**Cabled underwater pan-tilt webcam**

**Who and why**
- Dive clubs and reef field stations want to stream manta rays live from a fixed spot on the sea bed. The rays mostly feed above the camera.
- They look after it themselves, with hand tools and a small workshop.
- We expect to sell 12 a year. It is a mid-priced product: cost matters, but less than a flooded camera.

**Picture and movement**
- Pan through at least 300°; tilt from 25° below the horizon to straight up.
- Follow a passing ray at 80°/s on both axes.
- Optical zoom of at least 15×, usable under water.

**Place of use**
- Sea water up to 28 °C, 20 m deep, running day and night; sealed to IP68.
- No fogging between yearly services.

**Size and handling**
- At most 400 × 260 × 375 mm high, to fit the boat's crate, and at most 9 kg.
- Hoisted upright by a bridle of three 2 m legs; each lifting point takes 120 N.
- A snagged shore cable may pull with 120 N.

**Connections**
- 48 V DC from shore, 25 W at most, and one duplex fibre.
- The two shore plugs have M12 × 1 locking sleeves.
- The camera must come out of its housing and stand on an ordinary 1/4-20 tripod for bench work.

**Service**
- Opened, dried and closed again once a year with hand-held equipment only.
- The cable entries can be checked for damp without lifting the camera out.

**Design reasoning**

**What the sea asks for**

Twenty metres of water is 0.2 MPa. Whatever I build must also stay shut on deck and just under the surface, where the sea doesn't help. The other loads are small: 120 N at each lifting point and 120 N on a cable. An 8.3 kg unit jerked at 3 g pulls with 8.3 × 9.81 × 3 = 244 N. One leg of three may get half of that, 122 N, so the 120 N is about right.

The first choice is what moves. A sealed camera on a wet pan-tilt head needs two shaft seals that work against 0.2 MPa, in salt and growth, all year. I keep everything that moves dry, inside a fixed housing with a clear dome. Only static seals remain.

**Stacking it in a tube**

The camera's base is 116 mm wide and the power board 128 × 73. Side by side they need a bore of at least 210 mm, which puts some 40% more area under pressure than a stack in a 178 mm bore. So I stack them: a floor plate, two uprights with board and fibre converter between them, a shelf, and the camera on top. The base's rear corners lie 78 mm from the axis, so a 7 inch tube with the same wall (bore 152) is too small. The 8 inch tube, 203.2 outside and 177.8 inside, takes the 174 mm floor plate.

The tube is cast acrylic. Its hoop stress is 0.25 × 101.6 / 12.7 = 2 MPa, counting half an atmosphere of vacuum inside. A glass tube of that section weighs 2.8 kg instead of 1.5 and takes the unit to 9.6 kg. A thin aluminium one is as light, but needs protection from salt and hides damp.

The plates are acrylic too, milled from sheet and polished; no mould pays at 12 a year. The upper plate, 25 mm thick, closes the tube. Treated as a disc supported at the bore, it sees about 1.26 × 0.25 × (88.9/25)² = 4 MPa. That leaves out the well for the leads, where only 8.5 mm of the plate remain: the stress there has still to be worked out, and the plate made thicker under the well if it is too high. Tube and plate are cemented, then annealed, because machined acrylic crazes at its joints. Screws in acrylic go in dry at 0.5 N m.

**A dome without a clamp**

The dome is a bought borosilicate well glass, 156 mm across with a 5 mm wall. Divers can scrape growth off glass without scratching it. A clamp ring would need screws in the tube's rim and would load the flange unevenly. Instead I draw half an atmosphere of vacuum: 0.05 MPa over the 190.5 mm ring gives 1,425 N, and the soft O-ring needs about 700 N to close. At depth the total is 7,100 N. A pressure sensor inside reports a failing vacuum to shore. On deck or on the hoist nothing else holds the glass, so four loose catches stand round the tube and hook over its flange. Each is bent from 2 mm stainless strip, dipped in nylon to spare the glass, and held by one screw in the upper plate. Their play is 2.5 mm, of which the relaxed ring takes 0.8, so any pressure from inside lifts the glass and gets out. Jerked at 3 g, the glass pulls with 1.03 × 9.81 × 3 = 30 N. If a single catch took it all, it would bend outward by some 3 mm; it reaches 6.5 mm over the flat of the flange, and the glass can shift by only 1.5. The glass must be toughened: I estimate 13 MPa of tension at the skirt's foot, which a pressure test has to confirm.

Pan and tilt cross at the dome's centre, so from about 10° above the horizon the lens looks squarely through the glass. Under water the dome is itself a lens of about (1.47 − 1.33)/0.078 − (1.47 − 1)/0.073 = −4.6 dioptres. It puts far subjects some 245 mm from the camera, too near for the long end of a zoom. A 4 dioptre achromat in the bezel puts them far away again.

**Turning the head**

The lens is a bought 18× unit without a case, in an aluminium cradle inside a ball of 50 mm radius. That leaves 23 mm to the dome.

For pan I take 1 kg at 40 mm radius of gyration, brought to 100°/s in 0.1 s: 0.0016 × 17.5 = 0.028 N m. A NEMA 11 stepper holds 0.06 N m, and I rate it at half. Driving directly, it would have 0.03 N m and no margin. An 18-tooth brass pinion on a 72-tooth acetal wheel gives 0.06 × 4 × 0.9 = 0.216 N m, rated at 0.108. The motor then turns at only 67 rpm.

Backlash would be 0.36°, plain to see when the zoomed picture is a few degrees wide. So the wheel is split and two small springs turn its halves apart with 60 N mm, more than a normal start needs. The stainless spindle runs in two 6803 bearings, 10 mm apart. Jerked sideways at 3 g, a 1 kg head some 80 mm up loads one with 29 × 80 / 10 = 232 N, of the 900 or so that it bears at rest. Its bore holds a slip ring of 12 circuits, so no lead twists over the 340° of travel.

Tilt needs about 0.01 N m for 3 mm of imbalance in a 0.35 kg ball, and 0.35 × 0.035² × 15.7 = 0.007 to start it. A motor on the trunnion would again give only 0.03 and would stick out of the head. I bolt the motor to one arm, low in a channel of the turntable, and a toothed belt, 16 to 60 teeth, climbs that arm: 0.06 × 3.75 × 0.9 = 0.20 N m, rated at 0.10. Each trunnion runs in a 6800 bearing. Neither joint has a brake; the motors hold at half current. Pins stop both joints just past their ranges, and light gates give the home positions.

The arms, turntable and deck are milled aluminium, and the spindle and trunnions stainless. The white shells are sintered PA12, which needs no tooling and allows webs and screw pads inside. The chassis is laser-cut and bent aluminium with a pressed-in tripod bush.

**Getting power and light in**

Both connectors enter the upper plate's end face on double radial rings, behind a clamp plate. Their own pigtails run unspliced through 7 mm drillings into a milled well, where the slack lies coiled. The stack can therefore rise 180 mm, clear of the rim, before it is unplugged. Over each drilling a plugged port opens on the leads, for the damp check. An open-sided guard covers the connectors, and each cable's grip hangs on an eye bolt.

On the power board two isolated converters make 12 V for the camera and 5 V for the fibre converter. The 12 V lead rises to the camera through a hole in the shelf, and the network lead loops down from the camera's rear panel to the fibre converter.

**Building and opening it**

I cement the tube and port block to the upper plate, then screw on the spacer and lower plate, then fit valve and connectors. The ball, pan unit and camera are built on the bench, then the stack. The stack is plugged in over the rim, lowered and held by three screws.

For yearly service the valve is opened, the four catches come off, the dome lifts off, and a fresh 80 g bag of silica gel drops into its basket from above. Then the ring is greased, the dome seated, the vacuum drawn and the catches put back. The bag takes 18 g of water; the plastics give off about 5 g and the walls pass about 7 g a year, so 12 g in the first year.

**Check against the brief**

- Size: met, 379 × 232 × 339 mm over screw heads and dome.
- Mass: about 8.3 kg estimated; to be weighed. It displaces roughly 10 litres, so it floats and must be anchored.
- 20 m, IP68: the tube's 2 MPa is low; the upper plate isn't proven until its well is worked out; glass and seals to be tested under pressure.
- Hoisting: about 3.5 MPa in the lower plate at the rear holes; to be tested. The plate's nose carries the front hole 146 mm ahead of the axis, so the leg's centreline passes some 26 mm from the dome's flange, and still 17 mm if that leg is 10 mm too long. With the hole at 126 mm it would pass at 7 mm, and such a leg would touch the glass. The eye bolts are not lifting points, but someone will hook into them. The unit's weight lies above and ahead of them, so it would tip over, dome down, and pull them sideways. Each is therefore a welded M8 eye, which takes the jerked unit's 244 N with 244 × 14 / 26.5 = 129 MPa at its nut, where plain A4 yields at about 210; a bent M5 wire would see some 470 MPa and yield. The acrylic round the thread sees about 14 MPa of pressure; to be tested. A red tag under each nut says NO LIFTING.
- Cable snag, 120 N: to be tested on eye bolts and connectors.
- Pan: met, 340°.
- Tilt: missed. The mechanism meets it, 30° down to 90° up. The view does not. Below the horizon the lens looks through the straight skirt and is sharp only at the wide end, stopped down; from roughly 20° down the flange is in the way, and from 16° the four catches, each over some 7° of pan. The cure is a dome whose sphere runs on below the horizon, over a raised camera; it would have to be blown to order. As the rays feed above, I ask the buyer: is it worth that price?
- Speed: met by calculation, 100°/s and 90°/s.
- Zoom: 18×, met in ratio; whether it is usable under water is open, with sharpness there to be tested.
- Power: 48 V and one duplex fibre, met as drawn; about 15 W on the move, of 25 allowed; to be measured.
- Shore plugs and tripod: met, M12 × 1 and 1/4-20, on tripod plates up to 60 mm across; a larger one meets the screw heads under the camera. On the bench in air, the close-up lens limits the long end to about 250 mm.
- Water at 28 °C: I expect the zoom unit near 52 °C, close to its limit; many such units stop at 50, so I must choose one rated to 60; to be tested.
- Day and night: not shown; the life of slip ring, belt and zoom lead has to be worked out from their makers' figures.
- Fogging: 12 g of water against the bag's 18 by estimate; to be tested over a year.
- Service and damp check: met; hand tools and a pump. Opening a port also lets the vacuum go, so it is drawn again after the check.
- Cost: not costed; parts and work must be priced for 12 a year before release.

The model below doesn't have that other dome. How far down its sphere must run, how it seats on the tube, and whether its taller stand fits in the 375 − 339 = 36 mm that the crate leaves have still to be worked out. The model can't be released, or the dome ordered, before the buyer has answered.

design.py (build123d, millimetres) builds the pieces and their assembly, and ends with product, the parts list, where each made piece names the folder of its shop programs. Its other words: bodies: what moves as one, the first standing still; joins: how the copies of a body hold; joints: a tree, each at 0 in the pose drawn; stops: copies that meet at the end of a range; couples: gears, screws, belts and cables; followers: pushed along until they touch; springs: their two ends; cables: drawn only; order: each copy with the way it comes from, and how far; show: about six seconds of the product at work; in_place: wound, tied or threaded where it sits; yearly: how many are made in a year; spec: the ratings, loads, sizes and flows of such a product; drives: what moves each axis; tools: tool points with their payload. Part 1 of 4:

FILE: design.py
"""Cabled underwater pan-tilt webcam: a pan-tilt-zoom camera in an acrylic housing under a glass dome."""

import math

from build123d import *


ON_FLOOR = (Align.CENTER, Align.CENTER, Align.MIN)


def polar(radius, degrees):
    return radius * math.cos(math.radians(degrees)), radius * math.sin(math.radians(degrees))


def both_sides(*points):
    """Each point and its mirror image across the x axis."""
    return [(x, side * y) for x, y in points for side in ((-1, 1) if y else (1,))]


def four(x, y):
    return both_sides((-x, y), (x, y))


# ---------------------------------------------------------------- fasteners
CLEAR = {2: 2.4, 2.5: 2.9, 3: 3.4, 5: 5.5, 8: 9}  # clearance holes, ISO 273
PITCH = {2: 0.4, 2.5: 0.45, 3: 0.5, 4: 0.7, 5: 0.8, 8: 1.25}
SINK = {2.5: 5.6, 3: 6.72}  # countersinks, ISO 10642
WASHER_D, WASHER_T = 15, 1  # ISO 7093 M5
PRESS, LIGHT_PRESS = 0.05, 0.025  # interference in a reamed hole: of a turned part, of a ground one
DOWEL_D = 3
DOWEL_SEAT, DOWEL_SLIP = DOWEL_D - LIGHT_PRESS, DOWEL_D + 0.02
LEAD_IN = 0.3
GRIP = 0.03  # a socket's springs press on its plug
# Side-entry board sockets: pitch, width beyond the pins, depth, height; their plugs' height and length outside
SERIES = {"JST GH": (1.25, 4.5, 4.05, 4.25, 4.15, 2.2), "JST SH": (1, 3, 4.25, 2.9, 2.8, 2), "MC 3.81": (3.81, 5.2, 9.2, 7.25, 11.1, 9.5)}
CONNECTORS = {"Tilt link": ("JST GH", 7), "Camera link": ("JST GH", 5), "Motor": ("JST GH", 4), "Sensor": ("JST GH", 3), "Zoom": ("JST SH", 5), "Shore": ("MC 3.81", 2)}  # series and ways

# ---------------------------------------------------------------- base plates
# All acrylic sheet is bought calibrated to 0.2 in thickness.
EDGE_R = 2  # polished round on the plates' edges
LOWER_T, LOWER_HALF, LOWER_FRONT, LOWER_REAR = 12, 116, -159, 153
LOWER_CUT, LOWER_CORNER_R = 100, 16
ANCHOR_D = 12  # these holes also take the hoist's bridle: three legs of 2 m, which clear the dome's flange
ANCHORS = both_sides((136, 100), (-146, 0))
PLATE_SCREWS = both_sides((-54, 99), (0, 99), (54, 99))
PLATE_BORE_D, PLATE_BORE_DEPTH = 11, 7
SPACER_T, SPACER_HALF, SPACER_BAR, SPACER_ARM, SPACER_END, SPACER_R = 12, 105, 45, 58, 127, 8
UPPER_T, UPPER_HALF, UPPER_FRONT, UPPER_CUT, UPPER_CORNER_R = 25, 105, -113, (50, 42), 6
UPPER_Z = LOWER_T + SPACER_T
UPPER_TOP = UPPER_Z + UPPER_T
LUG_END, LUG_INNER, NOTCH_X, NOTCH_R = 122, 90, 96, 8
TONGUE_END, TONGUE_HALF, TONGUE_R = 139, 62, 3
TIE_D, TIE_HOLES = 6.6, both_sides((-92, 68))
EYES, EYE_THREAD = both_sides((80, 94)), 8  # they take the lanyards of the shore cables' stocking grips, and are no lifting points, but hold the unit if someone hooks into them
TAG_L, TAG_W, TAG_T = 44, 16, 1.5  # the warning under each eye's nut
TAP_DEPTH, TAP_DRILL_DEPTH = 16, 18  # blind M5 holes
PASSAGE_Z = UPPER_T / 2  # the drillings lie in the plate's middle plane
VALVE_Y, VALVE_THREAD, VALVE_THREAD_DEPTH = -79, 8, 22  # M8 x 1
VALVE_FLANGE_D, VALVE_FLANGE_T, VALVE_SEAT_D = 15, 3.5, 15.5  # the valve's flange is sunk flush
VALVE_RING, VALVE_GROOVE_DEPTH = 9, 1.15  # a face seal under the flange, clear of the thread
PASSAGE_D = 7
VENT, VENT_D = (22, VALVE_Y), 5
WELL_X, WELL_L, WELL_W, WELL_R, WELL_DEPTH = 64, 34, 68, 8, 16.5  # holds the slack of the shore leads
WELL_END = WELL_X + WELL_L / 2
PASSAGE_BUSH_PROUD = 1.5  # a soft sleeve keeps the leads off the edge of each passage

# ---------------------------------------------------------------- cylinder and dome
TUBE_D, TUBE_BORE, TUBE_L = 203.2, 177.8, 166  # 8 inch cast tube, 1/2 inch wall
SEAT_DEPTH, CEMENT_GAP = 2, 0.3
TUBE_FOOT_D, TUBE_FOOT_BORE, TUBE_FOOT_L = 201.6, 181.2, SEAT_DEPTH + CEMENT_GAP  # turned true, as the raw tube strays by a millimetre
TUBE_Z = UPPER_TOP - SEAT_DEPTH
RIM_Z = TUBE_Z + TUBE_L
RIM_CHAMFER = 0.8
DOME_RING, DOME_CORD, DOME_GROOVE_W, DOME_GROOVE_DEPTH = 187, 3.5, 4.7, 2.7  # nitrile of 50 Shore A, which 700 N close
DOME_R, DOME_WALL, FLANGE_R, FLANGE_T = 78, 5, 102.5, 13  # at 20 m the skirt's foot has 13 MPa of tension; the toughened glass is good for 20
DOME_DRAFT = 1  # both faces of the skirt run on from the sphere without a kink, and open toward the mouth
AXES_Z = 261  # pan and tilt cross at the dome's centre
# Loose catches keep the dome on if the vacuum fails; tip, inner face and end are distances from the housing's axis.
CATCH_T, CATCH_W, CATCH_BEND, CATCH_PLAY, CATCH_TIP, CATCH_FACE, CATCH_END = 2, 12, 2, 2.5, 88, 104, 119

# ---------------------------------------------------------------- connection box
PORT_X, PORT_Y, PORT_D = 119, 22.5, 18
PORTS = both_sides((PORT_X, PORT_Y))
PORT_DEPTH, PORT_LEAD_IN, CHAMBER_D, CHAMBER_DEPTH = 8, 0.6, 14, 18
BLOCK_HOLE_D = PORT_D + 1  # the plug seals in the upper plate alone
BLOCK_T, COVER_T, BLOCK_FRONT, BLOCK_HALF, BLOCK_R = 6, 6, 102.5, 57, 10
FACE_RING, FACE_CORD, FACE_GROOVE_W, FACE_GROOVE_DEPTH = 22, 2, 2.6, 1.5
COVER_SCREWS = both_sides((111, 0), (127, 43.5))
PLUG_D, PLUG_L = PORT_D - 0.1, PORT_DEPTH + BLOCK_T - 0.3  # it never holds the cover off its rings
PLUG_RING, SMALL_CORD, SMALL_GROOVE_W, PLUG_GROOVE_D, PLUG_GROOVES = 15.5, 1.5, 2, 15.7, (2.5, 5.9)
PULLER, PULLER_DEPTH = 3, 8  # thread to draw the plug
BOX_T, BOX_TOP, CLAMP_BOTTOM, ROOF_L, END_BOTTOM, BOX_R = 12, 60, 21, 51, 17, 3
ROOF_X = TONGUE_END + BOX_T
END_X = ROOF_X + ROOF_L
ROOF_Z = BOX_TOP - BOX_T
BOX_SCREW_Y = (-54, 0, 54)
LONG_SCREW_Z = BOX_TOP - BOX_T / 2
PORT_Z = UPPER_Z + PASSAGE_Z
SPIGOT_D, SPIGOT_L, SPIGOT_RING, SPIGOT_GROOVE_D, SPIGOT_GROOVES = 10, 9, 7.5, 7.7, (-6.6, -3.1)
SPIGOT_DEPTH = SPIGOT_L + 0.5
CABLE_WAY_D = 20  # the shore plugs pass straight through the end plate
COLLAR_D, COLLAR_T, CONNECTOR_D = 18, 3, 14
COLLAR_FLATS, COLLAR_SLOT = 15, (10, 15.2)  # the slot keeps a connector from turning
LOCK_Z, LOCK_THREAD, LOCK_PITCH, LOCK_L = 15, 12, 1, 9  # M12 x 1 for the locking sleeves of the shore plugs
LOCK_END = LOCK_Z + LOCK_L
NOSE_D, NOSE_L = 8, 7  # the power plug's rubber seals on this nose
SLEEVE_D, SLEEVE_LIP, SLEEVE_FLUTES, FIBRE_CAP_L = 15, 2, 10, 12
BLANK_FLANGE_T, BLANK_NECK_D, BLANK_L = 3, 10, 24
LEG_W, FOOT_H, FOOT_SEAT, FOOT_TAP = 15, 5, 2.2, 10
FOOT_Z = 8  # the feet hang clear of the floor, and catch the unit if it tips onto its box
LEG_Z = FOOT_Z + FOOT_H
LEG_L = ROOF_Z - LEG_Z
LEGS = both_sides((END_X + BOX_T / 2, TONGUE_HALF - LEG_W / 2))

# ---------------------------------------------------------------- stand
FLOOR_T, FLOOR_R, FLOOR_FLAT = 15, 87, 64
FLOOR_TOP = UPPER_TOP + FLOOR_T
FLOOR_SCREWS = both_sides((38, 70.5), (-76, 0))
SHEET_T, UPRIGHT_L, UPRIGHT_Y, HOUSING_DEPTH, HOUSING_W = 10, 110, 57.5, 3, 10.4
SHELF_Z, SHELF_L, SHELF_W, SHELF_R, STAND_EDGE_R = 122, 112, 126, 4, 1
UPRIGHT_H = SHELF_Z - FLOOR_TOP + HOUSING_DEPTH
SHELF_SCREW_X, SHELF_TAP_DEPTH = (-46, 37), 22
SHELF_SCREWS = both_sides(*[(x, UPRIGHT_Y) for x in SHELF_SCREW_X])
HEAD_HOLE_D, LEAD_HOLE_D = 7, 17  # room for the camera's screw heads and grommet
AIR_HOLE, AIR_HOLE_BORE_D, AIR_HOLE_BORE_DEPTH = (0, VALVE_Y), 9, 5
AIR_WAY_W, AIR_WAY_DEPTH = 5, 2  # under the floor plate, from the vent to the air hole
# The bag of silica gel takes 18 g of water below 40% humidity; the plastics inside give off 5 g, and the walls pass 7 g a year.
DRYER_H, DRYER_PLAY = 102, 0.3
KEEPER_X, KEEPER_BACK, KEEPER_H, KEEPER_R, KEEPER_WALL, KEEPER_FLOOR = (-43, 20), 63.5, 96, 4, 1.2, 3  # its basket, behind the far upright
KEEPER_SLOT, KEEPER_GRID = (34, 6), (10, 42, 5, 2)  # length and width; pitches and counts
KEEPER_SCREWS = [(-30, 72), (10, 72)]
BOARD_T, POWER_SPACER = 1.6, 15
POWER_BOARD = (-63, 65, -51, 22)
POWER_Z = FLOOR_TOP + POWER_SPACER
POWER_TOP = POWER_Z + BOARD_T
POWER_HOLES = [(-8.5, -46.5), (0.5, -46.5), (59, -45), (59, 17.5), (-55, 0), (-4, 17.5)]
BRICK_L, BRICK_W, BRICK_H = 50.8, 25.4, 38
BRICKS = [(-35, -28), (20, -28)]
BRICK_PINS = [(-10.16, y) for y in (-2.54, 2.54, 10.16)] + [(10.16, y) for y in (-10.16, 0, 10.16)]  # the 2 x 1 inch pin-out
CAPACITOR, CAPACITOR_D, CAPACITOR_L, CAPACITOR_LEADS = (55.5, -8), 16, 31.5, both_sides((0, 3.75))
LEAD_L = BOARD_T + 1
TRIMMER, TRIMMER_SCREW, TANTALUM, TEST_PIN = (-43, -46), (-3.5, 1.2), (49.5, -22), (48, -36)
FUSE, FUSE_D, FUSE_L, FUSE_Z, FUSE_CLIPS = (-24, -45.8), 5.2, 20, 7, (-7.5, 7.5)  # 5 x 20 cartridge
SINK_SCREWS = [(-11.5, 8.5), (-3, 8.5)]  # on the second converter's side: x, height
SHORE_SOCKET, CAMERA_OUTLET, CONVERTER_OUTLET = (64.5, 8, 90), (36, -6), (36, 10)  # a side-entry socket is placed by its mouth: x, y, turn
CONVERTER_L, CONVERTER_W, CONVERTER_H, CONVERTER_AT = 94, 26, 54, (-7, 38.5)
CONVERTER_FACE = CONVERTER_AT[0] + CONVERTER_L / 2
CONVERTER_SCREW_X, CONVERTER_BORE_D, CONVERTER_BORE_DEPTH = (-35, 35), 6.5, 7
CONVERTER_SCREWS = [(CONVERTER_AT[0] + x, CONVERTER_AT[1]) for x in CONVERTER_SCREW_X]
NET_PORT, FIBRE_PORTS = (0, 43), [(0, 21), (0, 11)]  # on the converter's face: y, height
VIDEO_PORT, SUPPLY_PORT = (0, 31), (-8.5, 16)

# ---------------------------------------------------------------- camera base
CAMERA_Z = SHELF_Z + SHEET_T
CHASSIS_T, CHASSIS_R, BEND_R = 2, 57, 2
BASE_Z = CAMERA_Z + CHASSIS_T
BASE_R, BASE_REAR, BASE_HALF, BASE_BLEND, WALL = 58, 66, 43, 30, 2
BASE_SHOULDER, BASE_H, BASE_TOP_R = 54.5, 60, 56.2
SKIRT_R, SEAM = 54, 0.6
PANEL_HALF, PANEL_H = 40.6, 54.8
TAB_X, TAB_W, TAB_H, TAB_SCREW_Z, RELIEF = -55.2, 12, 16, 10, 2
BADGE_Z, BADGE_H, BADGE_PROUD, BADGE_HALF = 12, 11, 2.5, 33
SHELL_SCREWS, SHELL_BOSS_D, SHELL_BOSS_H = both_sides((50, 36)), 8, 12
TRIPOD, TRIPOD_THREAD, TRIPOD_PITCH = (-16, 0), 6.35, 1.27  # 1/4-20 UNC tripod socket
BUSH_D, BUSH_H, BUSH_SEAT = 13, 5, 10
GROMMET, GROMMET_HOLE = (41, -12), 12
STRIP, STRIP_W, STRIP_H = (-17.5, 40), 27, 8  # places on the rear panel: y, height over the shelf
BNC, BNC_HOLE, BNC_FLAT = (-12, 18.5), 9.7, 4  # the BNC D-hole, 9.7 x 8.85
JACK, JACK_W, JACK_H = (22, 20.5), 16, 14
CLINCH_D, SMALL_CLINCH_D, STANDOFF_L = 4.2, 3.5, 8
DRIVE_BOARD, DRIVE_BOARD_CUT = (-38, 31, -47, -7), 12
DRIVE_HOLES = [(-34, -13), (27, -13), (-24.5, -42), (27, -34)]
MODULE_AT, MODULE_S, MODULE_PITCH = (25, 20), 38, 34  # the 38 mm camera board and its M2 holes
MODULE_HOLES = [(MODULE_AT[0] + x, MODULE_AT[1] + y) for x, y in four(MODULE_PITCH / 2, MODULE_PITCH / 2)]
CAMERA_BOARD_Z = CAMERA_Z + STANDOFF_L
DRIVE_SOCKETS = {"supply": (26.5, -25), "link": (15.5, -18)}  # plugged before the deck goes on
DRIVE_EDGE = {name: (x, -44, 0) for name, x in (("Motor", -14), ("Tilt link", -2), ("Camera link", 10.5), ("Sensor", 20.5))}  # these face outward, for the pan unit's leads

# ---------------------------------------------------------------- pan drive
MOTOR_S, MOTOR_L, MOTOR_HOLES, MOTOR_PILOT, MOTOR_SHAFT = 28, 32, four(11.5, 11.5), 22, 5  # NEMA 11
PAN_SHAFT_L, TILT_SHAFT_L, SHAFT_FLAT = 8, 20, 2  # the pan motor has a short D-cut shaft
POST_D, POST_L, POST_TAP = 7, 32.5, 9
POSTS = [polar(48, a) for a in (80, 200, 320)]
DECK_Z, DECK_T, DECK_R = BASE_Z + POST_L, 3, 53
DECK_TOP = DECK_Z + DECK_T
MODULE, PINION_TEETH, WHEEL_TEETH, BACKLASH = 0.8, 18, 72, 0.09
PAN_CENTRES, PAN_MOTOR_ANGLE = MODULE * (PINION_TEETH + WHEEL_TEETH) / 2, 135
PAN_MOTOR = polar(PAN_CENTRES, PAN_MOTOR_ANGLE)
PAN_MOTOR_SCREWS = [tuple(Vector(PAN_CENTRES + x, y).rotate(Axis.Z, PAN_MOTOR_ANGLE))[:2] for x, y in MOTOR_HOLES]
PINION_W, PINION_GAP, PINION_PLAY = 4.9, 0.5, 0.03  # it slips on to the end of the shaft's flat
# The pan wheel is split: two springs turn its loose half against the fixed one, so that both flanks of the pinion's teeth are touched.
WHEEL_W, WHEEL_H, WHEEL_HUB_D, WHEEL_SCREWS, WHEEL_PLAY = 2.1, 2.8, 54, four(11, 20), 0.05
TAKE_UP = math.degrees(2 * BACKLASH / (MODULE * WHEEL_TEETH / 2))
SPRING_R, SPRING_D, SPRING_WIRE, SPRING_COILS, SPRING_FREE, SPRING_L = 22.5, 2.5, 0.3, 12, 10.5, 8  # wound by one tooth: 60 N mm
POCKET_L, POCKET_W, POCKET_DEPTH, POCKET_R = 10, 4.2, 1.3, 1
PAN_BEARING, TILT_BEARING = (17, 26, 5), (10, 19, 5)  # 6803 and 6800: bore, outside, width
BEARING_W = PAN_BEARING[2]
PAN_LIP_D, RECESS, RING_L = 23.5, 1, 5
HOUSING_D, HOUSING_FLANGE_D, HOUSING_FLANGE_T, HOUSING_LIP = 30, 43, 5, 1.5
HOUSING_L = 2 * BEARING_W + RING_L - RECESS + HOUSING_LIP
HOUSING_SCREW_R, STAY_ANGLE = 18.5, 100
HOUSING_SCREWS, STAY_SCREW = [polar(HOUSING_SCREW_R, a) for a in (75, 195, 315)], polar(HOUSING_SCREW_R, STAY_ANGLE)
UPPER_BEARING_Z = DECK_Z + RECESS - BEARING_W
LOWER_BEARING_Z = UPPER_BEARING_Z - RING_L - BEARING_W
THRUST_D, THRUST_L, CLIP_T, CLIP_SLOT = 19.8, 2, 1, 1.1
RING_BORE = PAN_BEARING[0] + 0.1  # the thrust ring and the inner spacer slip over the spindle
SPACER_COLLAR_D, SPACER_COLLAR_L = PAN_LIP_D - 0.5, 2  # keeps the inner spacer near the axis until the spindle is in
SPINDLE_BORE, SPINDLE_FLARE, SPINDLE_MOUTH, SPINDLE_LEDGE, SPINDLE_END = 12.5, 16, 11.5, 1, 4.5  # the slip ring stands on the ledge
SPINDLE_SEAT_L = 2 * BEARING_W + RING_L + SPINDLE_END
SPINDLE_Z = LOWER_BEARING_Z - SPINDLE_END
SPINDLE_NECK, SPINDLE_FLANGE_D, SPINDLE_FLANGE_T, SPINDLE_PILOT, SPINDLE_PILOT_H = 3, 36, 5, 20, 2
SPINDLE_LIP_D, SPINDLE_LIP_T = 39, 0.6  # carries the loose half of the wheel
SPINDLE_GROOVE_D, SPINDLE_SCREWS = 16.2, four(11.5, 8)  # DIN 471 17 x 1
SLIP_RING_D, SLIP_RING_L, STUB_D, STUB_L, STUB_FLATS = 12.4, 19.5, 5, 4.5, 4  # capsule slip ring of 12 circuits
SLIP_RING_Z = SPINDLE_Z + SPINDLE_LEDGE
STAY_H, STAY_T, STAY_POST_D, STAY_FORK_D = 16, 2, 6.6, 9  # holds the slip ring's stub still
STAY_Z = DECK_Z - HOUSING_FLANGE_T - STAY_H
TABLE_Z = SPINDLE_Z + SPINDLE_SEAT_L + SPINDLE_NECK + SPINDLE_FLANGE_T
TABLE_T, TABLE_HALF, TABLE_FLOOR, CHANNEL_W, TAIL_W, TAIL_END = 12, 33, 3, 30, 10, 52
PEG_R, PEG_L, PEG_DROP, STOP_L = 48, 10, 3.7, 8
PAN_SENSOR_SCREW, SENSOR_PEG_D = (38, 0), 1.5
ARM_SCREW_Y, CHEEK_SCREW_Y, MOTOR_COVER_SCREW_Y = 18.5, 28, 27
ARM_DOWEL_Z, ARM_SCREW_Z, CHEEK_SCREW_Z, ARM_DOWEL_DEPTH = 3, 8.5, 3.5, 6  # in the turntable's sides; the dowels line up the tilt bearings

# ---------------------------------------------------------------- head and tilt drive (x along the tilt axis, the lens toward -y)
HEAD_R, SLOT_HALF, BALL_HALF, WINDOW_R = 50, 27, 26.4, 23.5
SHELL_EDGE_R = 0.8  # blends on the slot's edges and on the base's rear corners
SKIRT_TOP = BASE_Z + BASE_H - AXES_Z
SKIRT_L, SLOT_FLOOR, FLOOR_WALL, KEYHOLE_R = 5, -51, 1.6, 22.7
LUG_T, WEB_T, PAD_Z, PAD_H, PAD_Y = 10, 2.5, -22, 8, 19  # inside the cheeks
TABLE_DROP = AXES_Z - TABLE_Z
SIDE_SCREW_Z = CHEEK_SCREW_Z - TABLE_DROP
ARM_T, ARM_R, ARM_BOSS_D, ARM_BOSS_H, TILT_LIP_D, ARM_CORNER = 3, 22.2, 24, 3, 16.5, 1
TILT_SEAT = TILT_BEARING[1] - 0.02  # N7
BELT_PITCH, BELT_TEETH, BELT_W, SMALL_TEETH, LARGE_TEETH = 2, 107, 6, 16, 60  # GT2
BELT_CENTRES, TENSION = 67.55, 1.2  # the motor slides by TENSION
PULLEY_X, PULLEY_FACE = 31, 7
SMALL_HUB, LARGE_HUB = (13, 6, 3), (20, 7, 4)  # diameter, length, set screws
CABLE_HOLE_Z, CABLE_HOLE_D, GROMMET_SEAT_D, GROMMET_SEAT_DEPTH = -64, 16, 22, ARM_T - CHASSIS_T  # the plugs pass its grommet
CRADLE_HALF, CRADLE_WALL, CRADLE_L, CRADLE_TOP, CRADLE_FLOOR = 23, 4.5, 44, 12, 4
REBATE_HALF, REBATE_DEPTH, REBATE_R = 6, 1.5, 3  # the zoom lead rises in the cradle's idle wall
BLOCK_W, BLOCK_H, BLOCK_NOSE, BLOCK_REAR, BARREL_D, BARREL_END = 36, 40, -22, 32, 32, -39.5
LENS_D, LENS_T, ZOOM_L, ZOOM_TRAVEL = 26, 4.5, 8, 22
ZOOM_SOCKET = (-8, 9)  # on the block's back: x, z
# Under water the dome puts a far subject 245 mm from the lens; a close-up lens of 4 dioptres puts it far away again.
# That holds over the horizon, where the rays swim. Below it the lens looks through the straight skirt, and is sharp only at the wide end, stopped down.
CLOSE_UP_D, CLOSE_UP_T, CLOSE_UP_R = 30, 4.5, 130
BLOCK_SCREWS, BALL_SCREW_Y, BALL_SCREW_Z, BALL_HOLE_D = four(11, 12), 17.5, 7, 26
TRUNNION_COLLAR_D, TRUNNION_FLAT, TRUNNION_BORE, TRUNNION_PRESS = 12.8, 4.4, 7, 0.035  # the zoom plug passes the bore
TRUNNION_COLLAR_T = SLOT_HALF - ARM_BOSS_H - CRADLE_HALF
TRUNNION_MOUTH, LEAD_BUSH_BORE, LEAD_BUSH_L = 8, 5.6, 10  # eased and lined for the lead
DRIVE_FLAT, DRIVE_END, IDLE_END = 16, 24, 7  # from the cradle's side
# A pin in the cradle runs in an arc of the idle arm, whose ends stop it; at the horizon it breaks the light gate.
TILT_PIN_R, TILT_PIN_L, ARC_W, ARC_SPARE = 16.5, 16, 4, 1.3
HEAD_BOARD, HEAD_HOLES, HEAD_SPACER = (-18, 18, -54.5, -10), [(-14.5, -43), (14.5, -43)], 6  # about the tilt axis, outside the idle arm
HEAD_EDGE = {**{name: (x, -53.5, 0) for name, x in (("Tilt link", -10.3), ("Camera link", 1.8), ("Motor", 12.1))}, "Zoom": (10, -11.5, 180)}
WINDOW_T, BEZEL_R, BEZEL_REAR, BEZEL_TREAD, BEZEL_RISE = 1.5, 23, -34, 2.2, 1.1
WINDOW_LAND_R, WINDOW_BED = 20.5, 0.5  # the window lies on a dry land; the elastic bed round it lets the warm bezel grow

# ---------------------------------------------------------------- pose
PAN, TILT = 100, 2  # from the camera's front (-x), and above the horizon
PAN_LIMIT, TILT_DOWN, TILT_UP = 170, -30, 90
HEADING = PAN - 90


def drilled(d, depth):
    """A blind hole with a 118 degree point, from the origin down."""
    with BuildPart() as hole:
        with BuildSketch(Plane.XZ):
            Polygon((0, 0), (0, -depth - 0.3 * d), (d / 2, -depth), (d / 2, 0), align=None)
        revolve(axis=Axis.Z)
    return hole.part


def tapped(d, depth, drill_depth):
    """A blind tapped hole over its core drilling, from the origin down."""
    with BuildPart() as hole:
        add(drilled(d - PITCH[d], drill_depth))
        Cylinder(d / 2, depth, align=(Align.CENTER, Align.CENTER, Align.MAX))
    return hole.part


def turned(*profile):
    """A body of revolution about z from its (radius, z) corners."""
    with BuildPart() as body:
        with BuildSketch(Plane.XZ):
            Polygon(*profile, align=None)
        revolve(axis=Axis.Z)
    return body.part


def near(sketch, *points):
    return [v for v in sketch.vertices() if any(math.dist((v.X, v.Y), p) < 0.01 for p in points)]


def rim(part, end):
    """The outer edges of the bottom (0) or top (-1) face."""
    return part.faces().sort_by(Axis.Z)[end].outer_wire().edges()


# ================================================================ housing
def lower_plate_outline():
    with BuildSketch() as outline:
        side = [(LOWER_FRONT, LOWER_HALF - LOWER_CUT), (LOWER_FRONT + LOWER_CUT, LOWER_HALF), (LOWER_REAR, LOWER_HALF)]
        Polygon(*[(x, -y) for x, y in side], *side[::-1], align=None)
        fillet(outline.vertices(), LOWER_CORNER_R)
    return outline.sketch


def make_lower_plate():
    with BuildPart() as plate:
        extrude(lower_plate_outline(), LOWER_T)
        fillet(rim(plate, 0) + rim(plate, -1), EDGE_R)
        with Locations(*ANCHORS):
            Hole(ANCHOR_D / 2)
        with Locations(*[Pos(x, y) * Rot(180, 0, 0) for x, y in PLATE_SCREWS]):
            CounterBoreHole(CLEAR[5] / 2, PLATE_BORE_D / 2, PLATE_BORE_DEPTH)
    return plate.part


SPACER_SCREWS = [p for p in PLATE_SCREWS if abs(p[0]) < SPACER_BAR]
OPEN_SCREWS = [p for p in PLATE_SCREWS if p not in SPACER_SCREWS]  # tapped right through the upper plate: from above they take the dome's catches
CATCH_ANGLES = [math.degrees(math.atan2(y, x)) for x, y in OPEN_SCREWS]


def spacer_plate_outline():
    with BuildSketch() as outline:
        Rectangle(2 * SPACER_BAR, 2 * SPACER_HALF)
        Rectangle(SPACER_END, 2 * SPACER_ARM, align=(Align.MIN, Align.CENTER))
        fillet(outline.vertices(), SPACER_R)
    return outline.sketch


def make_spacer_plate():
    with BuildPart() as plate:
        extrude(spacer_plate_outline(), SPACER_T)
        with Locations(*SPACER_SCREWS):
            Hole(CLEAR[5] / 2)
    return plate.part


def upper_plate_outline():
    body = [(UPPER_FRONT, UPPER_HALF - UPPER_CUT[1]), (UPPER_FRONT + UPPER_CUT[0], UPPER_HALF), (LUG_END, UPPER_HALF), (LUG_END, LUG_INNER)]
    notch = [(NOTCH_X, LUG_INNER), (NOTCH_X, TONGUE_HALF)]
    tongue = [(TONGUE_END, TONGUE_HALF)]
    with BuildSketch() as outline:
        side = body + notch + tongue
        Polygon(*[(x, -y) for x, y in side], *side[::-1], align=None)
        for corners, radius in ((body, UPPER_CORNER_R), (notch, NOTCH_R), (tongue, TONGUE_R)):
            fillet(near(outline, *both_sides(*corners)), radius)
    return outline.sketch


def well_outline():
    with BuildSketch() as outline:
        with Locations((WELL_X, 0)):
            RectangleRounded(WELL_L, WELL_W, WELL_R)
    return outline.sketch


def make_upper_plate():
    with BuildPart() as plate:
        extrude(upper_plate_outline(), UPPER_T)
        fillet(rim(plate, 0) + rim(plate, -1), EDGE_R)
        with BuildSketch(Plane.XY.offset(UPPER_T)):  # the cylinder's seat
            Circle(TUBE_FOOT_D / 2 + CEMENT_GAP)
            Circle(TUBE_FOOT_BORE / 2 - CEMENT_GAP, mode=Mode.SUBTRACT)
        extrude(amount=-SEAT_DEPTH, mode=Mode.SUBTRACT)
        with Locations(*TIE_HOLES):
            Hole(TIE_D / 2)
        with Locations(*EYES):
            Hole(EYE_THREAD / 2)
        with Locations(*[Pos(x, y) * Rot(180, 0, 0) for x, y in SPACER_SCREWS]):
            add(tapped(5, TAP_DEPTH, TAP_DRILL_DEPTH), mode=Mode.SUBTRACT)
        with Locations(*OPEN_SCREWS):
            Hole(5 / 2)
        with BuildSketch(Plane.XY.offset(UPPER_T)):
            add(well_outline())
        extrude(amount=-WELL_DEPTH, mode=Mode.SUBTRACT)
        with Locations((0, 0, UPPER_T)):
            with Locations(*FLOOR_SCREWS, *COVER_SCREWS):
                add(tapped(5, TAP_DEPTH, TAP_DRILL_DEPTH), mode=Mode.SUBTRACT)
            with Locations(*PORTS):  # plug bores over the inspection chambers
                CounterBoreHole(CHAMBER_D / 2, PORT_D / 2, PORT_DEPTH, CHAMBER_DEPTH)
                CounterSinkHole(PORT_D / 2, PORT_D / 2 + PORT_LEAD_IN, PORT_DEPTH, 90)
            with Locations(VENT):
                add(drilled(VENT_D, UPPER_T - PASSAGE_Z), mode=Mode.SUBTRACT)
        with Locations(Plane.YZ.offset(TONGUE_END)):
            with Locations((-PORT_Y, PASSAGE_Z), (PORT_Y, PASSAGE_Z)):  # connector bores and wire passages
                add(drilled(SPIGOT_D, SPIGOT_DEPTH), mode=Mode.SUBTRACT)
                CounterSinkHole(SPIGOT_D / 2, SPIGOT_D / 2 + PORT_LEAD_IN, SPIGOT_L, 90)
                add(drilled(PASSAGE_D, TONGUE_END - WELL_END + 2), mode=Mode.SUBTRACT)
            with Locations(*[(y, PASSAGE_Z) for y in BOX_SCREW_Y]):
                add(tapped(5, TAP_DEPTH, TAP_DRILL_DEPTH), mode=Mode.SUBTRACT)
        with Locations(Plane.YZ.offset(NOTCH_X) * Pos(VALVE_Y, PASSAGE_Z)):  # valve port and air passage
            CounterBoreHole(VALVE_THREAD / 2, VALVE_SEAT_D / 2, VALVE_FLANGE_T, VALVE_THREAD_DEPTH)
            add(drilled(PASSAGE_D, NOTCH_X - VENT[0] + 1), mode=Mode.SUBTRACT)
    return plate.part


def make_cylinder():
    with BuildPart() as tube:
        with BuildSketch():
            Circle(TUBE_FOOT_D / 2)
            Circle(TUBE_FOOT_BORE / 2, mode=Mode.SUBTRACT)
        extrude(amount=TUBE_FOOT_L)
        with BuildSketch(Plane.XY.offset(TUBE_FOOT_L)):
            Circle(TUBE_D / 2)
            Circle(TUBE_BORE / 2, mode=Mode.SUBTRACT)
        extrude(amount=TUBE_L - TUBE_FOOT_L)
        chamfer(rim(tube, -1), RIM_CHAMFER)
        with BuildSketch(Plane.XY.offset(TUBE_L)):  # face groove of the dome's ring
            Circle(DOME_RING / 2 + DOME_GROOVE_W)
            Circle(DOME_RING / 2, mode=Mode.SUBTRACT)
        extrude(amount=-DOME_GROOVE_DEPTH, mode=Mode.SUBTRACT)
    return tube.part


def make_dome():
    """The vacuum in the housing holds it on its ground flange."""
    centre, inner = AXES_Z - RIM_Z, DOME_R - DOME_WALL
    with BuildPart() as dome:
        with BuildSketch(Plane.XZ) as section:
            with BuildLine():
                outside, inside = [CenterArc((0, centre), radius, DOME_DRAFT, 90 - DOME_DRAFT) for radius in (DOME_R, inner)]
                root, mouth = [(start.X + (start.Y - z) * math.tan(math.radians(DOME_DRAFT)), z) for start, z in ((outside @ 0, FLANGE_T), (inside @ 0, 0))]
                Polyline(inside @ 0, mouth, (FLANGE_R, 0), (FLANGE_R, FLANGE_T), root, outside @ 0)
                Line(outside @ 1, inside @ 1)
            make_face()
            for corner, radius in (((FLANGE_R, FLANGE_T), 8), ((FLANGE_R, 0), 3), (root, 6), (mouth, 3)):
                fillet(near(section, corner), radius)
        revolve(axis=Axis.Z)
    return dome.part


def make_dome_catch():
    """A bent strip; x is the distance from the housing's axis, and z = 0 the upper plate's top. Its hole is drilled after bending."""
    lip, back = RIM_Z + FLANGE_T + CATCH_PLAY - UPPER_TOP, CATCH_FACE + CATCH_T
    top = lip + CATCH_T
    with BuildPart() as catch:
        with BuildSketch(Plane.XZ) as section:
            Polygon((CATCH_TIP, lip), (CATCH_FACE, lip), (CATCH_FACE, 0), (CATCH_END, 0), (CATCH_END, CATCH_T), (back, CATCH_T), (back, top), (CATCH_TIP, top), align=None)
            fillet(near(section, (CATCH_FACE, lip), (back, CATCH_T)), CATCH_BEND)
            fillet(near(section, (CATCH_FACE, 0), (back, top)), CATCH_BEND + CATCH_T)
        extrude(amount=CATCH_W / 2, both=True)
        with Locations((math.hypot(*OPEN_SCREWS[0]), 0)):
            Hole(CLEAR[5] / 2)
    return catch.part


def make_eye_tag():
    """It lies under an eye bolt's nut. Its engraving, NO LIFTING, isn't drawn."""
    with BuildPart() as tag:
        with BuildSketch():
            with Locations(((TAG_L - TAG_W) / 2, 0)):
                RectangleRounded(TAG_L, TAG_W, EDGE_R)
            Circle(CLEAR[EYE_THREAD] / 2, mode=Mode.SUBTRACT)
        extrude(amount=TAG_T)
    return tag.part


def port_block_outline():
    with BuildSketch() as outline:
        with Locations((BLOCK_FRONT, 0)):
            Rectangle(TONGUE_END - BLOCK_FRONT, 2 * BLOCK_HALF, align=(Align.MIN, Align.CENTER))
        fillet(near(outline, *both_sides((BLOCK_FRONT, BLOCK_HALF))), BLOCK_R)
        fillet(near(outline, *both_sides((TONGUE_END, BLOCK_HALF))), TONGUE_R)
    return outline.sketch


def make_port_block():
    with BuildPart() as block:
        extrude(port_block_outline(), BLOCK_T)
        with BuildSketch(Plane.XY.offset(BLOCK_T)):
            with Locations(*PORTS):
                Circle(FACE_RING / 2 + FACE_GROOVE_W)
                Circle(FACE_RING / 2, mode=Mode.SUBTRACT)
        extrude(amount=-FACE_GROOVE_DEPTH, mode=Mode.SUBTRACT)
        with Locations(*[(x, y, BLOCK_T) for x, y in PORTS]):
            CounterSinkHole(BLOCK_HOLE_D / 2, BLOCK_HOLE_D / 2 + LEAD_IN, counter_sink_angle=90)
        with Locations(*COVER_SCREWS):
            Hole(CLEAR[5] / 2)
    return block.part


def make_port_cover():
    with BuildPart() as cover:
        extrude(port_block_outline(), COVER_T)
        fillet(rim(cover, -1), STAND_EDGE_R)
        with Locations(*COVER_SCREWS):
            Hole(CLEAR[5] / 2)
    return cover.part


def make_port_plug():
    with BuildPart() as plug:
        Cylinder(PLUG_D / 2, PLUG_L, align=ON_FLOOR)
        chamfer(rim(plug, 0), 0.5)
        with BuildSketch(*[Plane.XY.offset(z) for z in PLUG_GROOVES]):
            Circle(PORT_D / 2)
            Circle(PLUG_GROOVE_D / 2, mode=Mode.SUBTRACT)
        extrude(amount=SMALL_GROOVE_W / 2, both=True, mode=Mode.SUBTRACT)
        with Locations((0, 0, PLUG_L)):
            add(tapped(PULLER, PULLER_DEPTH - 2, PULLER_DEPTH), mode=Mode.SUBTRACT)
    return plug.part


# The clamp plate and the end plate are drawn flat: their x is the product's y, and their y its height.
def clamp_plate_outline():
    with BuildSketch() as outline:
        with Locations((0, (BOX_TOP + CLAMP_BOTTOM) / 2)):
            RectangleRounded(2 * TONGUE_HALF, BOX_TOP - CLAMP_BOTTOM, EDGE_R)
    return outline.sketch


def make_clamp_plate():
    with BuildPart() as plate:
        extrude(clamp_plate_outline(), BOX_T)
        with BuildSketch(), Locations((-PORT_Y, PORT_Z), (PORT_Y, PORT_Z)):
            SlotCenterToCenter(*COLLAR_SLOT)
        extrude(amount=COLLAR_T, mode=Mode.SUBTRACT)
        with Locations((-PORT_Y, PORT_Z), (PORT_Y, PORT_Z)):
            Hole(CONNECTOR_D / 2 + 0.25)
        with Locations(*[(y, PORT_Z) for y in BOX_SCREW_Y]):
            Hole(CLEAR[5] / 2)
        with Locations(*[(y, LONG_SCREW_Z) for y in BOX_SCREW_Y]):
            Hole(5 / 2)
    return plate.part


def box_roof_outline():
    with BuildSketch() as outline:
        Rectangle(ROOF_L, 2 * TONGUE_HALF)
    return outline.sketch


def make_box_roof():
    with BuildPart() as roof:
        extrude(box_roof_outline(), BOX_T)
        fillet(roof.edges().filter_by(Axis.X).group_by(Axis.Z)[-1], EDGE_R)
        with Locations(*[Plane.YZ * Pos(y, BOX_T / 2) for y in BOX_SCREW_Y]):
            Hole(CLEAR[5] / 2)
    return roof.part


def end_plate_outline():
    with BuildSketch() as outline:
        with Locations((0, BOX_TOP)):
            Rectangle(2 * TONGUE_HALF, BOX_T, align=(Align.CENTER, Align.MAX))
            Rectangle(2 * (TONGUE_HALF - LEG_W), BOX_TOP - END_BOTTOM, align=(Align.CENTER, Align.MAX))
        fillet(near(outline, (-TONGUE_HALF, BOX_TOP), (TONGUE_HALF, BOX_TOP)), EDGE_R)
        fillet(near(outline, (LEG_W - TONGUE_HALF, ROOF_Z), (TONGUE_HALF - LEG_W, ROOF_Z)), BOX_R + 0.5)
    return outline.sketch


def make_end_plate():
    with BuildPart() as plate:
        extrude(end_plate_outline(), BOX_T)
        with Locations(*[(y, LONG_SCREW_Z) for y in BOX_SCREW_Y]):
            Hole(CLEAR[5] / 2)
        with Locations((-PORT_Y, PORT_Z, BOX_T), (PORT_Y, PORT_Z, BOX_T)):
            CounterSinkHole(CABLE_WAY_D / 2, CABLE_WAY_D / 2 + PORT_LEAD_IN, counter_sink_angle=90)
    return plate.part


def leg_outline():
    with BuildSketch() as outline:
        Rectangle(LEG_W, LEG_L, align=(Align.CENTER, Align.MIN))
        fillet(near(outline, (-LEG_W / 2, LEG_L)), BOX_R + 0.5)  # lies in the end plate's corner
    return outline.sketch


def make_leg():
    with BuildPart() as leg:
        extrude(leg_outline(), BOX_T)
        with Locations(Plane.XZ * Pos(0, BOX_T / 2)):
            add(tapped(3, FOOT_TAP, FOOT_TAP + 2), mode=Mode.SUBTRACT)
    return leg.part


# ================================================================ stand
def floor_plate_outline():
    with BuildSketch() as outline:
        Circle(FLOOR_R)
        split(bisect_by=Plane.YZ.offset(FLOOR_FLAT), keep=Keep.BOTTOM)  # the leads rise beside the flat
    return outline.sketch


def make_floor_plate():
    with BuildPart() as plate:
        extrude(floor_plate_outline(), FLOOR_T)
        with BuildSketch(Plane.XY.offset(FLOOR_T)):  # housings of the uprights
            with Locations(*both_sides((0, UPRIGHT_Y))):
                SlotCenterToCenter(UPRIGHT_L, HOUSING_W)
        extrude(amount=-HOUSING_DEPTH, mode=Mode.SUBTRACT)
        with Locations(*FLOOR_SCREWS):
            Hole(CLEAR[5] / 2)
        with Locations((*AIR_HOLE, FLOOR_T)):
            CounterBoreHole(CLEAR[5] / 2, AIR_HOLE_BORE_D / 2, AIR_HOLE_BORE_DEPTH)
        with BuildSketch():
            SlotCenterPoint((Vector(VENT) + Vector(AIR_HOLE)) / 2, VENT, AIR_WAY_W)
        extrude(amount=AIR_WAY_DEPTH, mode=Mode.SUBTRACT)
        with Locations(*POWER_HOLES, *KEEPER_SCREWS):
            Hole(3 / 2)
        with Locations(*[Pos(x, y) * Rot(180, 0, 0) for x, y in CONVERTER_SCREWS]):
            CounterBoreHole(CLEAR[3] / 2, CONVERTER_BORE_D / 2, CONVERTER_BORE_DEPTH)
    return plate.part


def keeper_plan(inset):
    """The room between the far upright and the floor plate's edge."""
    x0, x1 = KEEPER_X
    with BuildSketch() as plan:
        Circle(FLOOR_R - inset)
        with Locations((x0 + inset, KEEPER_BACK + inset)):
            Rectangle(x1 - x0 - 2 * inset, FLOOR_R, align=Align.MIN, mode=Mode.INTERSECT)
        fillet(plan.vertices(), KEEPER_R - inset)
    return plan.sketch


def make_desiccant_keeper():
    """A slotted basket, open at the top: the bag is changed with the stack in place. z = 0 is the floor plate's top."""
    with BuildPart() as keeper:
        extrude(keeper_plan(0), KEEPER_H, dir=(0, 0, 1))
        with BuildSketch(Plane.XY.offset(KEEPER_FLOOR)):
            add(keeper_plan(KEEPER_WALL))
        extrude(amount=KEEPER_H, mode=Mode.SUBTRACT)
        with BuildSketch(Plane.XZ):
            with Locations((sum(KEEPER_X) / 2, (KEEPER_FLOOR + KEEPER_H) / 2)), GridLocations(*KEEPER_GRID):
                SlotOverall(*KEEPER_SLOT, rotation=90)
        extrude(amount=-FLOOR_R, mode=Mode.SUBTRACT)
        with Locations(*[(x, y, KEEPER_FLOOR) for x, y in KEEPER_SCREWS]):
            CounterSinkHole(CLEAR[3] / 2, SINK[3] / 2, counter_sink_angle=90)
    return keeper.part


def upright_outline():
    with BuildSketch() as outline:
        Rectangle(UPRIGHT_L, UPRIGHT_H, align=(Align.CENTER, Align.MIN))
    return outline.sketch


def make_upright():
    with BuildPart() as upright:
        extrude(upright_outline(), SHEET_T)
        with Locations(*[Pos(x, UPRIGHT_H, SHEET_T / 2) * Rot(-90, 0, 0) for x in SHELF_SCREW_X]):
            add(tapped(5, SHELF_TAP_DEPTH, SHELF_TAP_DEPTH + 3), mode=Mode.SUBTRACT)
    return upright.part


SHELF_HOLES = POSTS + SHELL_SCREWS + [TRIPOD, (TRIMMER[0] + TRIMMER_SCREW[0], TRIMMER[1] + TRIMMER_SCREW[1])]  # the last lets a driver reach the trimmer


def shelf_outline():
    with BuildSketch() as outline:
        RectangleRounded(SHELF_L, SHELF_W, SHELF_R)
    return outline.sketch


def make_shelf():
    with BuildPart() as shelf:
        extrude(shelf_outline(), SHEET_T)
        fillet(rim(shelf, -1), STAND_EDGE_R)
        for places, d in ((SHELF_SCREWS, CLEAR[5]), (SHELF_HOLES, HEAD_HOLE_D), ([GROMMET], LEAD_HOLE_D)):
            with Locations(*places):
                Hole(d / 2)
    return shelf.part


def make_power_board():
    x0, x1, y0, y1 = POWER_BOARD
    with BuildPart() as board:
        with Locations((x0, y0)):
            Box(x1 - x0, y1 - y0, BOARD_T, align=Align.MIN)
        with Locations(*POWER_HOLES):
            Hole(3.2 / 2)
        for parts, pins, d in ((BRICKS, BRICK_PINS, 1.4), ([CAPACITOR], CAPACITOR_LEADS, 1.2)):
            with Locations(*parts), Locations(*pins):
                Hole(d / 2)
    return board.part


# ================================================================ camera base
def base_plan(inset, z):
    """The base's plan at height z: a round front that blends into the square back."""
    radius, half, blend = BASE_R - inset, BASE_HALF - inset, BASE_BLEND + inset
    angle = math.degrees(math.asin((half + blend) / (radius + blend)))
    x, y = polar(radius, angle)
    flat = polar(radius + blend, angle)[0]
    rear = BASE_REAR - inset
    with BuildLine(Plane.XY.offset(z)) as plan:
        ThreePointArc((x, y), (-radius, 0), (x, -y))
        RadiusArc((x, -y), (flat, -half), blend)
        Polyline((flat, -half), (rear, -half), (rear, half), (flat, half))
        RadiusArc((flat, half), (x, y), blend)
    return plan.wire(), [angle, 360 - angle, *(360 - math.degrees(math.atan2(half, v)) for v in (flat, rear)), *(360 + math.degrees(math.atan2(half, v)) for v in (rear, flat)), 360 + angle]

def base_body(inset, shoulder, top, top_radius):
    """Upright walls to the shoulder, then a deck that sweeps up to the ring round the head."""
    plan, angles = base_plan(inset, shoulder)
    with BuildLine(Plane.XY.offset(top)) as ring:
        for a, b in zip(angles, angles[1:]):
            CenterArc((0, 0), top_radius, a, b - a)
    with BuildPart() as body:
        loft([Face(plan), Face(ring.wire())], ruled=True)
        extrude(Face(plan), shoulder, dir=(0, 0, -1))
    return body.part


def make_base_shell():
    with BuildPart() as shell:
        with BuildSketch(Plane.XY.offset(BADGE_Z)):  # raised plate on the front
            Circle(BASE_R + BADGE_PROUD)
            Rectangle(2 * BASE_R, 2 * BADGE_HALF, align=(Align.MAX, Align.CENTER), mode=Mode.INTERSECT)
        extrude(amount=BADGE_H)
        add(base_body(0, BASE_SHOULDER, BASE_H, BASE_TOP_R))
        fillet(shell.edges().filter_by(Axis.Z).group_by(Axis.X)[-1], SHELL_EDGE_R)
        add(base_body(WALL, BASE_SHOULDER - WALL, BASE_H - WALL, SKIRT_R + 1), mode=Mode.SUBTRACT)
        Hole(SKIRT_R + SEAM)
        with Locations((BASE_REAR, 0)):  # opening of the rear panel
            Box(4 * WALL, 2 * (BASE_HALF - WALL), PANEL_H - CHASSIS_T + SEAM, align=ON_FLOOR, mode=Mode.SUBTRACT)
        with BuildSketch():  # screw bosses, and the pad for the chassis tab
            with Locations(*[(x, math.copysign(abs(y) + 1.2, y)) for x, y in SHELL_SCREWS]):
                SlotCenterToCenter(2.4, SHELL_BOSS_D, rotation=90)
            with Locations((TAB_X, 0)):
                Rectangle(WALL, TAB_W, align=(Align.MAX, Align.CENTER))
        extrude(amount=SHELL_BOSS_H)
        with Locations(*SHELL_SCREWS):
            Cylinder(2.3 / 2, SHELL_BOSS_H - WALL, align=ON_FLOOR, mode=Mode.SUBTRACT)
        with Locations(Pos(-BASE_R, 0, TAB_SCREW_Z - CHASSIS_T) * Rot(0, -90, 0)):
            CounterSinkHole(CLEAR[3] / 2, SINK[3] / 2, 2 * WALL, 90)
    return shell.part


def chassis_floor():
    """The flat between the two bends."""
    bend = BEND_R + CHASSIS_T
    with BuildSketch() as floor:
        Circle(CHASSIS_R)
        Rectangle(BASE_REAR - bend, 2 * PANEL_HALF, align=(Align.MIN, Align.CENTER))
        with Locations((TAB_X + bend, 0)):
            Rectangle(2 * bend, TAB_W + 2 * RELIEF, align=(Align.MAX, Align.CENTER), mode=Mode.SUBTRACT)
            with Locations(*both_sides((0, (TAB_W + RELIEF) / 2))):
                Circle(RELIEF / 2, mode=Mode.SUBTRACT)
    return floor.sketch


def flange(width, height):
    """A square bend up from the sheet's edge at the origin, toward +x."""
    bend = BEND_R + CHASSIS_T
    with BuildPart() as leg:
        with BuildSketch(Plane.XZ):
            with Locations((0, bend)):
                Circle(bend)
                Circle(BEND_R, mode=Mode.SUBTRACT)
                Rectangle(bend, bend, align=(Align.MIN, Align.MAX), mode=Mode.INTERSECT)
            with Locations((BEND_R, bend)):
                Rectangle(CHASSIS_T, height - bend, align=Align.MIN)
        extrude(amount=width / 2, both=True)
    return leg.part


def d_hole(d, flat):
    """A circle with a flat toward +y."""
    with BuildSketch() as hole:
        Circle(d / 2)
        split(bisect_by=Plane.ZX.offset(flat), keep=Keep.BOTTOM)
    return hole.sketch


def make_chassis():
    bend = BEND_R + CHASSIS_T
    with BuildPart() as chassis:
        extrude(chassis_floor(), CHASSIS_T)
        with Locations((BASE_REAR - bend, 0)):
            add(flange(2 * PANEL_HALF, PANEL_H))
        with Locations(Pos(TAB_X + bend, 0) * Rot(0, 0, 180)):
            add(flange(TAB_W, TAB_H))
        for places, d in ((POSTS + SHELL_SCREWS, CLEAR[3]), (DRIVE_HOLES, CLINCH_D), (MODULE_HOLES, SMALL_CLINCH_D), ([TRIPOD], BUSH_SEAT), ([GROMMET], GROMMET_HOLE)):
            with Locations(*places):
                Hole(d / 2)
        with BuildSketch(Plane.YZ.offset(BASE_REAR)):
            with Locations(STRIP):
                Rectangle(STRIP_W, STRIP_H)
            with Locations(JACK):
                Rectangle(JACK_W, JACK_H)
            with Locations(BNC):
                add(d_hole(BNC_HOLE, BNC_FLAT))
        extrude(amount=-CHASSIS_T, mode=Mode.SUBTRACT)
        with Locations(Pos(TAB_X, 0, TAB_SCREW_Z) * Rot(0, -90, 0)):
            Hole(CLINCH_D / 2, CHASSIS_T)
    return chassis.part


def make_tripod_bush():
    with BuildPart() as bush:
        Cylinder((BUSH_SEAT + PRESS) / 2, CHASSIS_T, align=ON_FLOOR)
        chamfer(rim(bush, 0), LEAD_IN)
        with Locations((0, 0, CHASSIS_T)):
            Cylinder(BUSH_D / 2, BUSH_H, align=ON_FLOOR)
        Hole(TRIPOD_THREAD / 2)
    return bush.part


def make_deck_post():
    with BuildPart() as post:
        Cylinder(POST_D / 2, POST_L, align=ON_FLOOR)
        chamfer(rim(post, 0) + rim(post, -1), LEAD_IN)
        with Locations(Pos(0, 0, POST_L), Rot(180, 0, 0)):
            add(tapped(3, POST_TAP, POST_TAP + 2), mode=Mode.SUBTRACT)
    return post.part


def drive_board_corners():
    x0, x1, y0, y1 = DRIVE_BOARD
    return [(x0, y0 + DRIVE_BOARD_CUT), (x0 + DRIVE_BOARD_CUT, y0), (x1 - DRIVE_BOARD_CUT / 3, y0), (x1, y0 + DRIVE_BOARD_CUT / 3), (x1, y1), (x0, y1)]


def make_head_board():
    x0, x1, y0, y1 = HEAD_BOARD
    with BuildPart() as board:
        with Locations((x0, y0)):
            Box(x1 - x0, y1 - y0, BOARD_T, align=Align.MIN)
        with Locations(*HEAD_HOLES):
            Hole(3.2 / 2)
    return board.part


def make_drive_board():
    with BuildPart() as board:
        with BuildSketch():
            Polygon(*drive_board_corners(), align=None)
        extrude(amount=BOARD_T)
        with Locations(*DRIVE_HOLES):
            Hole(3.2 / 2)
    return board.part


# ================================================================ pan drive
def deck_outline():
    with BuildSketch() as outline:
        Circle(DECK_R)
    return outline.sketch


def make_deck():
    with BuildPart() as deck:
        extrude(deck_outline(), DECK_T)
        with Locations(Rot(180, 0, 0)):  # the upper bearing pilots in this recess
            CounterBoreHole(PAN_LIP_D / 2, PAN_BEARING[1] / 2, RECESS)
        with Locations(PAN_MOTOR):
            Hole(MOTOR_PILOT / 2 + 0.05)
        for places, d in ((POSTS + HOUSING_SCREWS, 3), (PAN_MOTOR_SCREWS, 2.5)):
            with Locations(*[(x, y, DECK_T) for x, y in places]):
                CounterSinkHole(CLEAR[d] / 2, SINK[d] / 2, counter_sink_angle=90)
        with Locations((-PEG_R, 0)):
            Hole(DOWEL_SEAT / 2)
        with Locations(PAN_SENSOR_SCREW):
            Hole(2 / 2)
        with Locations((PEG_R, 0)):  # the sensor's locating peg
            Hole(SENSOR_PEG_D / 2 + 0.05)
    return deck.part


def make_bearing_housing():
    with BuildPart() as housing:
        Cylinder(HOUSING_D / 2, HOUSING_L, align=ON_FLOOR)
        with Locations((0, 0, HOUSING_L - HOUSING_FLANGE_T)):
            Cylinder(HOUSING_FLANGE_D / 2, HOUSING_FLANGE_T, align=ON_FLOOR)
        with Locations((0, 0, HOUSING_L)):
            CounterBoreHole(PAN_LIP_D / 2, PAN_BEARING[1] / 2, HOUSING_L - HOUSING_LIP)
        chamfer(housing.faces().sort_by(Axis.Z)[-1].inner_wires()[0].edges(), LEAD_IN)
        with Locations(*HOUSING_SCREWS, STAY_SCREW):
            Hole(3 / 2)
    return housing.part


def make_bearing_spacer():
    with BuildPart() as ring:
        Cylinder(PAN_BEARING[1] / 2 - 0.05, RING_L, align=ON_FLOOR)
        Hole(PAN_LIP_D / 2)
    return ring.part


def make_inner_spacer():
    """Between the bearings' inner rings: it hands the pressing force on to the anvil, past the balls."""
    with BuildPart() as ring:
        Cylinder(THRUST_D / 2, RING_L, align=ON_FLOOR)
        with Locations((0, 0, RING_L / 2)):
            Cylinder(SPACER_COLLAR_D / 2, SPACER_COLLAR_L)
        with Locations((0, 0, RING_L)):
            CounterSinkHole(RING_BORE / 2, RING_BORE / 2 + LEAD_IN, counter_sink_angle=90)
    return ring.part


def make_thrust_ring():
    with BuildPart() as ring:
        Cylinder(THRUST_D / 2, THRUST_L, align=ON_FLOOR)
        Hole(RING_BORE / 2)
    return ring.part


def make_spindle():
    flange_z = SPINDLE_SEAT_L + SPINDLE_NECK
    top = flange_z + SPINDLE_FLANGE_T + SPINDLE_PILOT_H
    with BuildPart() as spindle:
        for d, z, length in ((PAN_BEARING[0], 0, SPINDLE_SEAT_L), (THRUST_D, SPINDLE_SEAT_L, SPINDLE_NECK), (SPINDLE_FLANGE_D - 0.05, flange_z, SPINDLE_FLANGE_T), (SPINDLE_PILOT - 0.05, top - SPINDLE_PILOT_H, SPINDLE_PILOT_H)):
            with Locations((0, 0, z)):
                Cylinder(d / 2, length, align=ON_FLOOR)
        with Locations((0, 0, flange_z - SPINDLE_LIP_T)):
            Cylinder(SPINDLE_LIP_D / 2, SPINDLE_LIP_T, align=ON_FLOOR)
        chamfer(rim(spindle, 0), LEAD_IN)
        with BuildSketch(Plane.XY.offset(SPINDLE_END - THRUST_L)):  # circlip groove
            Circle(THRUST_D / 2)
            Circle(SPINDLE_GROOVE_D / 2, mode=Mode.SUBTRACT)
        extrude(amount=-CLIP_SLOT, mode=Mode.SUBTRACT)
        Hole(SPINDLE_MOUTH / 2)
        with Locations((0, 0, top)):  # the slip ring's seat, flared for its leads
            CounterSinkHole(SPINDLE_BORE / 2, SPINDLE_FLARE / 2, top - SPINDLE_LEDGE, 60)
        with Locations(*SPINDLE_SCREWS):
            Hole(3 / 2)
    return spindle.part


def make_slip_ring_stay():
    """A fork at the origin, on a post that is screwed under the bearing housing's flange."""
    with BuildPart() as stay:
        with BuildSketch():
            Circle(STAY_FORK_D / 2)
            Rectangle(HOUSING_SCREW_R, STAY_POST_D, align=(Align.MIN, Align.CENTER))
            with Locations((STUB_D / 2, 0)):
                Rectangle(STAY_FORK_D, STUB_FLATS + 0.3, align=(Align.MAX, Align.CENTER), mode=Mode.SUBTRACT)
            split(bisect_by=Plane.YZ.offset(-STUB_D / 2))
        extrude(amount=STAY_T)
        with Locations((HOUSING_SCREW_R, 0)):
            Cylinder(STAY_POST_D / 2, STAY_H, align=ON_FLOOR)
            Hole(CLEAR[3] / 2)
    return stay.part


def gear_outline(teeth):
    """Involute teeth of 20 degrees, one of them centred on +x."""
    pitch = MODULE * teeth / 2
    base, tip, root = pitch * math.cos(math.radians(20)), pitch + MODULE, pitch - 1.25 * MODULE
    start = max(base, root)

    def involute(radius):
        pressure = math.acos(base / radius)
        return math.tan(pressure) - pressure

    def flank(radius, side):
        half = (math.pi * MODULE / 2 - BACKLASH) / (2 * pitch) + involute(pitch) - involute(max(radius, base))
        return polar(radius, side * math.degrees(half))

    with BuildSketch() as tooth:
        with BuildLine():
            for side in (-1, 1):
                ThreePointArc(*[flank(r, side) for r in (start, pitch, tip)])
            Line(flank(tip, -1), flank(tip, 1))
            Polyline(flank(start, -1), flank(root - MODULE, -1), flank(root - MODULE, 1), flank(start, 1))
        make_face()
    with BuildSketch() as outline:
        Circle(root)
        with PolarLocations(0, teeth):
            add(tooth.sketch)
    return outline.sketch


# Each spring lies half in either wheel: one of its ends bears on the fixed half, the other on the loose one.
FIXED_POCKET = (SPRING_R, (POCKET_L - SPRING_L) / 2)
LOOSE_POCKET = (SPRING_R, (SPRING_L - POCKET_L) / 2 - SPRING_R * math.radians(TAKE_UP))


def spring_pockets(x, y):
    with BuildSketch() as pockets:
        with Locations((x, y), (-x, -y)):
            RectangleRounded(POCKET_W, POCKET_L, POCKET_R)
    return pockets.sketch


def make_pan_wheel():
    with BuildPart() as wheel:
        extrude(gear_outline(WHEEL_TEETH), WHEEL_W, dir=(0, 0, 1))
        Cylinder(WHEEL_HUB_D / 2, WHEEL_H, align=ON_FLOOR)
        Hole(SPINDLE_FLANGE_D / 2)
        extrude(spring_pockets(*FIXED_POCKET), POCKET_DEPTH, mode=Mode.SUBTRACT)
        with Locations(*[Pos(x, y) * Rot(180, 0, 0) for x, y in WHEEL_SCREWS]):
            CounterSinkHole(CLEAR[3] / 2, SINK[3] / 2, counter_sink_angle=90)
    return wheel.part
